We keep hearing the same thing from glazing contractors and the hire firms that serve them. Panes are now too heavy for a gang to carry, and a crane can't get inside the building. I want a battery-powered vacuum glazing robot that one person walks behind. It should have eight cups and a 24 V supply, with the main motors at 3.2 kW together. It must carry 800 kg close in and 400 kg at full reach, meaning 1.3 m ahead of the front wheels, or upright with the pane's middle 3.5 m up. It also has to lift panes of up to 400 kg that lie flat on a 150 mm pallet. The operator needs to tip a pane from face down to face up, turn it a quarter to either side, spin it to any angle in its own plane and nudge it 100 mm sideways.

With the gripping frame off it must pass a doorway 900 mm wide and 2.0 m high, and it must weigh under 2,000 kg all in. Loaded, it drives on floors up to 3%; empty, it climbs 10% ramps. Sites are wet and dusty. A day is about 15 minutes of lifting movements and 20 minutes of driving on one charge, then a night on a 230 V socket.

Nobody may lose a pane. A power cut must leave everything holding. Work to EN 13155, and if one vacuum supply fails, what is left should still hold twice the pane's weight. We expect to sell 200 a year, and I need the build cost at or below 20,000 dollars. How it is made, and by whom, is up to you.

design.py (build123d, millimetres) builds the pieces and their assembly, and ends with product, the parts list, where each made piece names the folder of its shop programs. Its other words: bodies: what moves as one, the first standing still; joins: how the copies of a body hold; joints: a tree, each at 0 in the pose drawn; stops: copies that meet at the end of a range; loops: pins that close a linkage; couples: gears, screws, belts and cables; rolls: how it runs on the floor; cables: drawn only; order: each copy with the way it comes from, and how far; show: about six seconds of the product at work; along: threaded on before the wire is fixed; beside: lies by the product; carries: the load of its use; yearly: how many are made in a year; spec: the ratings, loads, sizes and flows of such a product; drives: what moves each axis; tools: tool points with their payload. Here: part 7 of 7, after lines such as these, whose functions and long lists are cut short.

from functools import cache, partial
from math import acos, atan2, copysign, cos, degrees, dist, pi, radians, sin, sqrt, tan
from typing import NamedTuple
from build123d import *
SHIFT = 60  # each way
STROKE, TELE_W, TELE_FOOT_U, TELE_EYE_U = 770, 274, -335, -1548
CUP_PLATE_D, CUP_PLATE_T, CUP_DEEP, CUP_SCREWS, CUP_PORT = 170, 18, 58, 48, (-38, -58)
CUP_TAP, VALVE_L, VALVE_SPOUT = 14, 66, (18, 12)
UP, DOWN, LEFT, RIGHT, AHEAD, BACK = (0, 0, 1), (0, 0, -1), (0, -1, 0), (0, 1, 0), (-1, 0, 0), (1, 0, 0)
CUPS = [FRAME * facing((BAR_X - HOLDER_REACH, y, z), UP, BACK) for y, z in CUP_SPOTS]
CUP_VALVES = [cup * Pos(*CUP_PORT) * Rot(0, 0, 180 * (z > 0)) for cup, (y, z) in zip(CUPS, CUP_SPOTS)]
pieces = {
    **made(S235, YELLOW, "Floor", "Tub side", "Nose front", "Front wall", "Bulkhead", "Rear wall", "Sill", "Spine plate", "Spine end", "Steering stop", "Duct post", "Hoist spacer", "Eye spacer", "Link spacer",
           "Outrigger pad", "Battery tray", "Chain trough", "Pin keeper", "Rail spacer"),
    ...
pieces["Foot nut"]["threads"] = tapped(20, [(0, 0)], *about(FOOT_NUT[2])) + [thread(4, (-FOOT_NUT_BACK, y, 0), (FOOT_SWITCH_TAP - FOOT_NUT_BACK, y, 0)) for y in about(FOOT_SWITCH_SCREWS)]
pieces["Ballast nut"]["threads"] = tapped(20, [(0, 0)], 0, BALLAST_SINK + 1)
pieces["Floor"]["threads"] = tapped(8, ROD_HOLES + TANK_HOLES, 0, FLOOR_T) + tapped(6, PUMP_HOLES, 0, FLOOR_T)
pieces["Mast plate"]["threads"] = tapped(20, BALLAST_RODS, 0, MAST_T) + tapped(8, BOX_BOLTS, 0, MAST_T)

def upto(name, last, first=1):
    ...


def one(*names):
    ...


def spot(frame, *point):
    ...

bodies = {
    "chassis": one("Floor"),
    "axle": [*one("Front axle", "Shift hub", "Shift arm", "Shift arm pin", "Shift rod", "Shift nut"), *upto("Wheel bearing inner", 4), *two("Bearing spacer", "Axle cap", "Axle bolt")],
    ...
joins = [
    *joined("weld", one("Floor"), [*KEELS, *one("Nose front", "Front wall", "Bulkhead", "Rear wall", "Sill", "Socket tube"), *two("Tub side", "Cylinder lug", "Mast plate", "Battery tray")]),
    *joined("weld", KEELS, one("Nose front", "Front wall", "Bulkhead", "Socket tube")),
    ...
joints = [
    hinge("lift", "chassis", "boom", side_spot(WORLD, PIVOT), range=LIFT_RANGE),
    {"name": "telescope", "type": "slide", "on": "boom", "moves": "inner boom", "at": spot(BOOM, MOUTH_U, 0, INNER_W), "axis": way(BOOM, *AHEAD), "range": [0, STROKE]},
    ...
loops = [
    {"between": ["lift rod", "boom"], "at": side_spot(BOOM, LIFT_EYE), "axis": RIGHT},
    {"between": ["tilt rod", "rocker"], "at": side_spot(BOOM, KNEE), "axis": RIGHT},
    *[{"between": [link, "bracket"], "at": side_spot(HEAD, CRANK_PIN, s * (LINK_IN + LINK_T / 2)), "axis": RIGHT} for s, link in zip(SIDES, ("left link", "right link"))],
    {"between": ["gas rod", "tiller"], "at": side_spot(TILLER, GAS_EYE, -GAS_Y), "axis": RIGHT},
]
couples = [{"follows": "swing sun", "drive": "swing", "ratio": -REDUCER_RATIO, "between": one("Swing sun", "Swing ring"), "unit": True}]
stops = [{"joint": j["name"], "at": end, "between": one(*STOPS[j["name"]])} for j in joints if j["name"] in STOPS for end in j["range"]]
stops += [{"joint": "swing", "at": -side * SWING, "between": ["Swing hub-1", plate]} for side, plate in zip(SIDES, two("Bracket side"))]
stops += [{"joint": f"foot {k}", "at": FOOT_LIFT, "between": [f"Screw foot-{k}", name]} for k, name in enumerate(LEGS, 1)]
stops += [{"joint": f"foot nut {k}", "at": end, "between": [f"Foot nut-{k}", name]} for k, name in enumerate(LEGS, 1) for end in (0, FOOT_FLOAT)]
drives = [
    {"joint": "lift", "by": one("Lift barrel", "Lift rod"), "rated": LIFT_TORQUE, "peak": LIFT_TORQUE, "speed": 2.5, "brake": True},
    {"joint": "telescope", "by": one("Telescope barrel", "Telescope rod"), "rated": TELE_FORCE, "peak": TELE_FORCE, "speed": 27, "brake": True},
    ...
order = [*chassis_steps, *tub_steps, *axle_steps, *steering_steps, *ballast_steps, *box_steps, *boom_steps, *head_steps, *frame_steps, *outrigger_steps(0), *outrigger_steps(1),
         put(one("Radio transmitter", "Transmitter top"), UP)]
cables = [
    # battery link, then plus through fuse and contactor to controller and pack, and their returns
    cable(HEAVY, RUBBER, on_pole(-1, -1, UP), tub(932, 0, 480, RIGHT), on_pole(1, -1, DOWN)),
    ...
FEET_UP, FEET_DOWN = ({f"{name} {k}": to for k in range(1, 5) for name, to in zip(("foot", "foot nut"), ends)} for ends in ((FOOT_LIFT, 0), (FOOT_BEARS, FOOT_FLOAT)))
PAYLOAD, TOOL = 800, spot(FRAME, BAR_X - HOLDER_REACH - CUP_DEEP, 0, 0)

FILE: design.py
product = {
    "name": "Vacuum glazing robot with eight cups",
    "yearly": 200,
    "pieces": pieces,
    "bodies": bodies,
    "joins": joins,
    "joints": joints,
    "loops": loops,
    "couples": couples,
    "stops": stops,
    "drives": drives,
    "tools": [{"on": "Frame plate-1", "at": TOOL, "payload_kg": PAYLOAD}],  # with the boom in; extended it is 400 kg
    "rolls": {"along": AHEAD, "wheels": [["left wheel", "Front tyre-1", "Front tyre-2"], ["right wheel", "Front tyre-3", "Front tyre-4"], ["travel", "Drive tyre-1"]]},
    "carries": [{"on": upto("Cup plate", 8), "newtons": round(PAYLOAD * 9.81)}],
    "beside": one("Radio transmitter", "Transmitter top"),
    "cables": cables,
    "order": order,
    "show": [
        {"move": {**FEET_UP, "tiller": 25}, "seconds": 0.4},
        {"move": {"roll": 500}, "seconds": 1},
        {"move": {"lift": -13, "telescope": STROKE, "tilt": -73, "tiller": 0}, "seconds": 1.5},
        {"move": {"lift": 15, "telescope": 0, "tilt": -11}, "seconds": 1.2},
        {"move": {"swing": 60, "steering": 40}, "seconds": 0.8},
        {"move": {"swing": 0, "steering": 0, "rotation": 180, "side shift": SHIFT}, "seconds": 1},
        {"move": FEET_DOWN, "seconds": 0.4},
        {"move": {"lift": 55, "telescope": STROKE, "tilt": -51, "rotation": 90}, "seconds": 1.6},
    ],
    "spec": {
        "grams": 1753000, "volts": 24, "watts": 3200,  # pack and drive motor together
        "loads": [{"on": "Frame plate-1", "newtons": round(PAYLOAD * 9.81), "way": DOWN, "at": TOOL}],
        "flows": [{"of": "air", "bar": -0.7, "in": spot(cup, *CUP_PORT, -36), "out": spot(valve, VALVE_SPOUT[0] - 2, 0, VALVE_SPOUT[1]), "bore": 6} for cup, valve in zip(CUPS[::7], CUP_VALVES[::7])],
    },
}
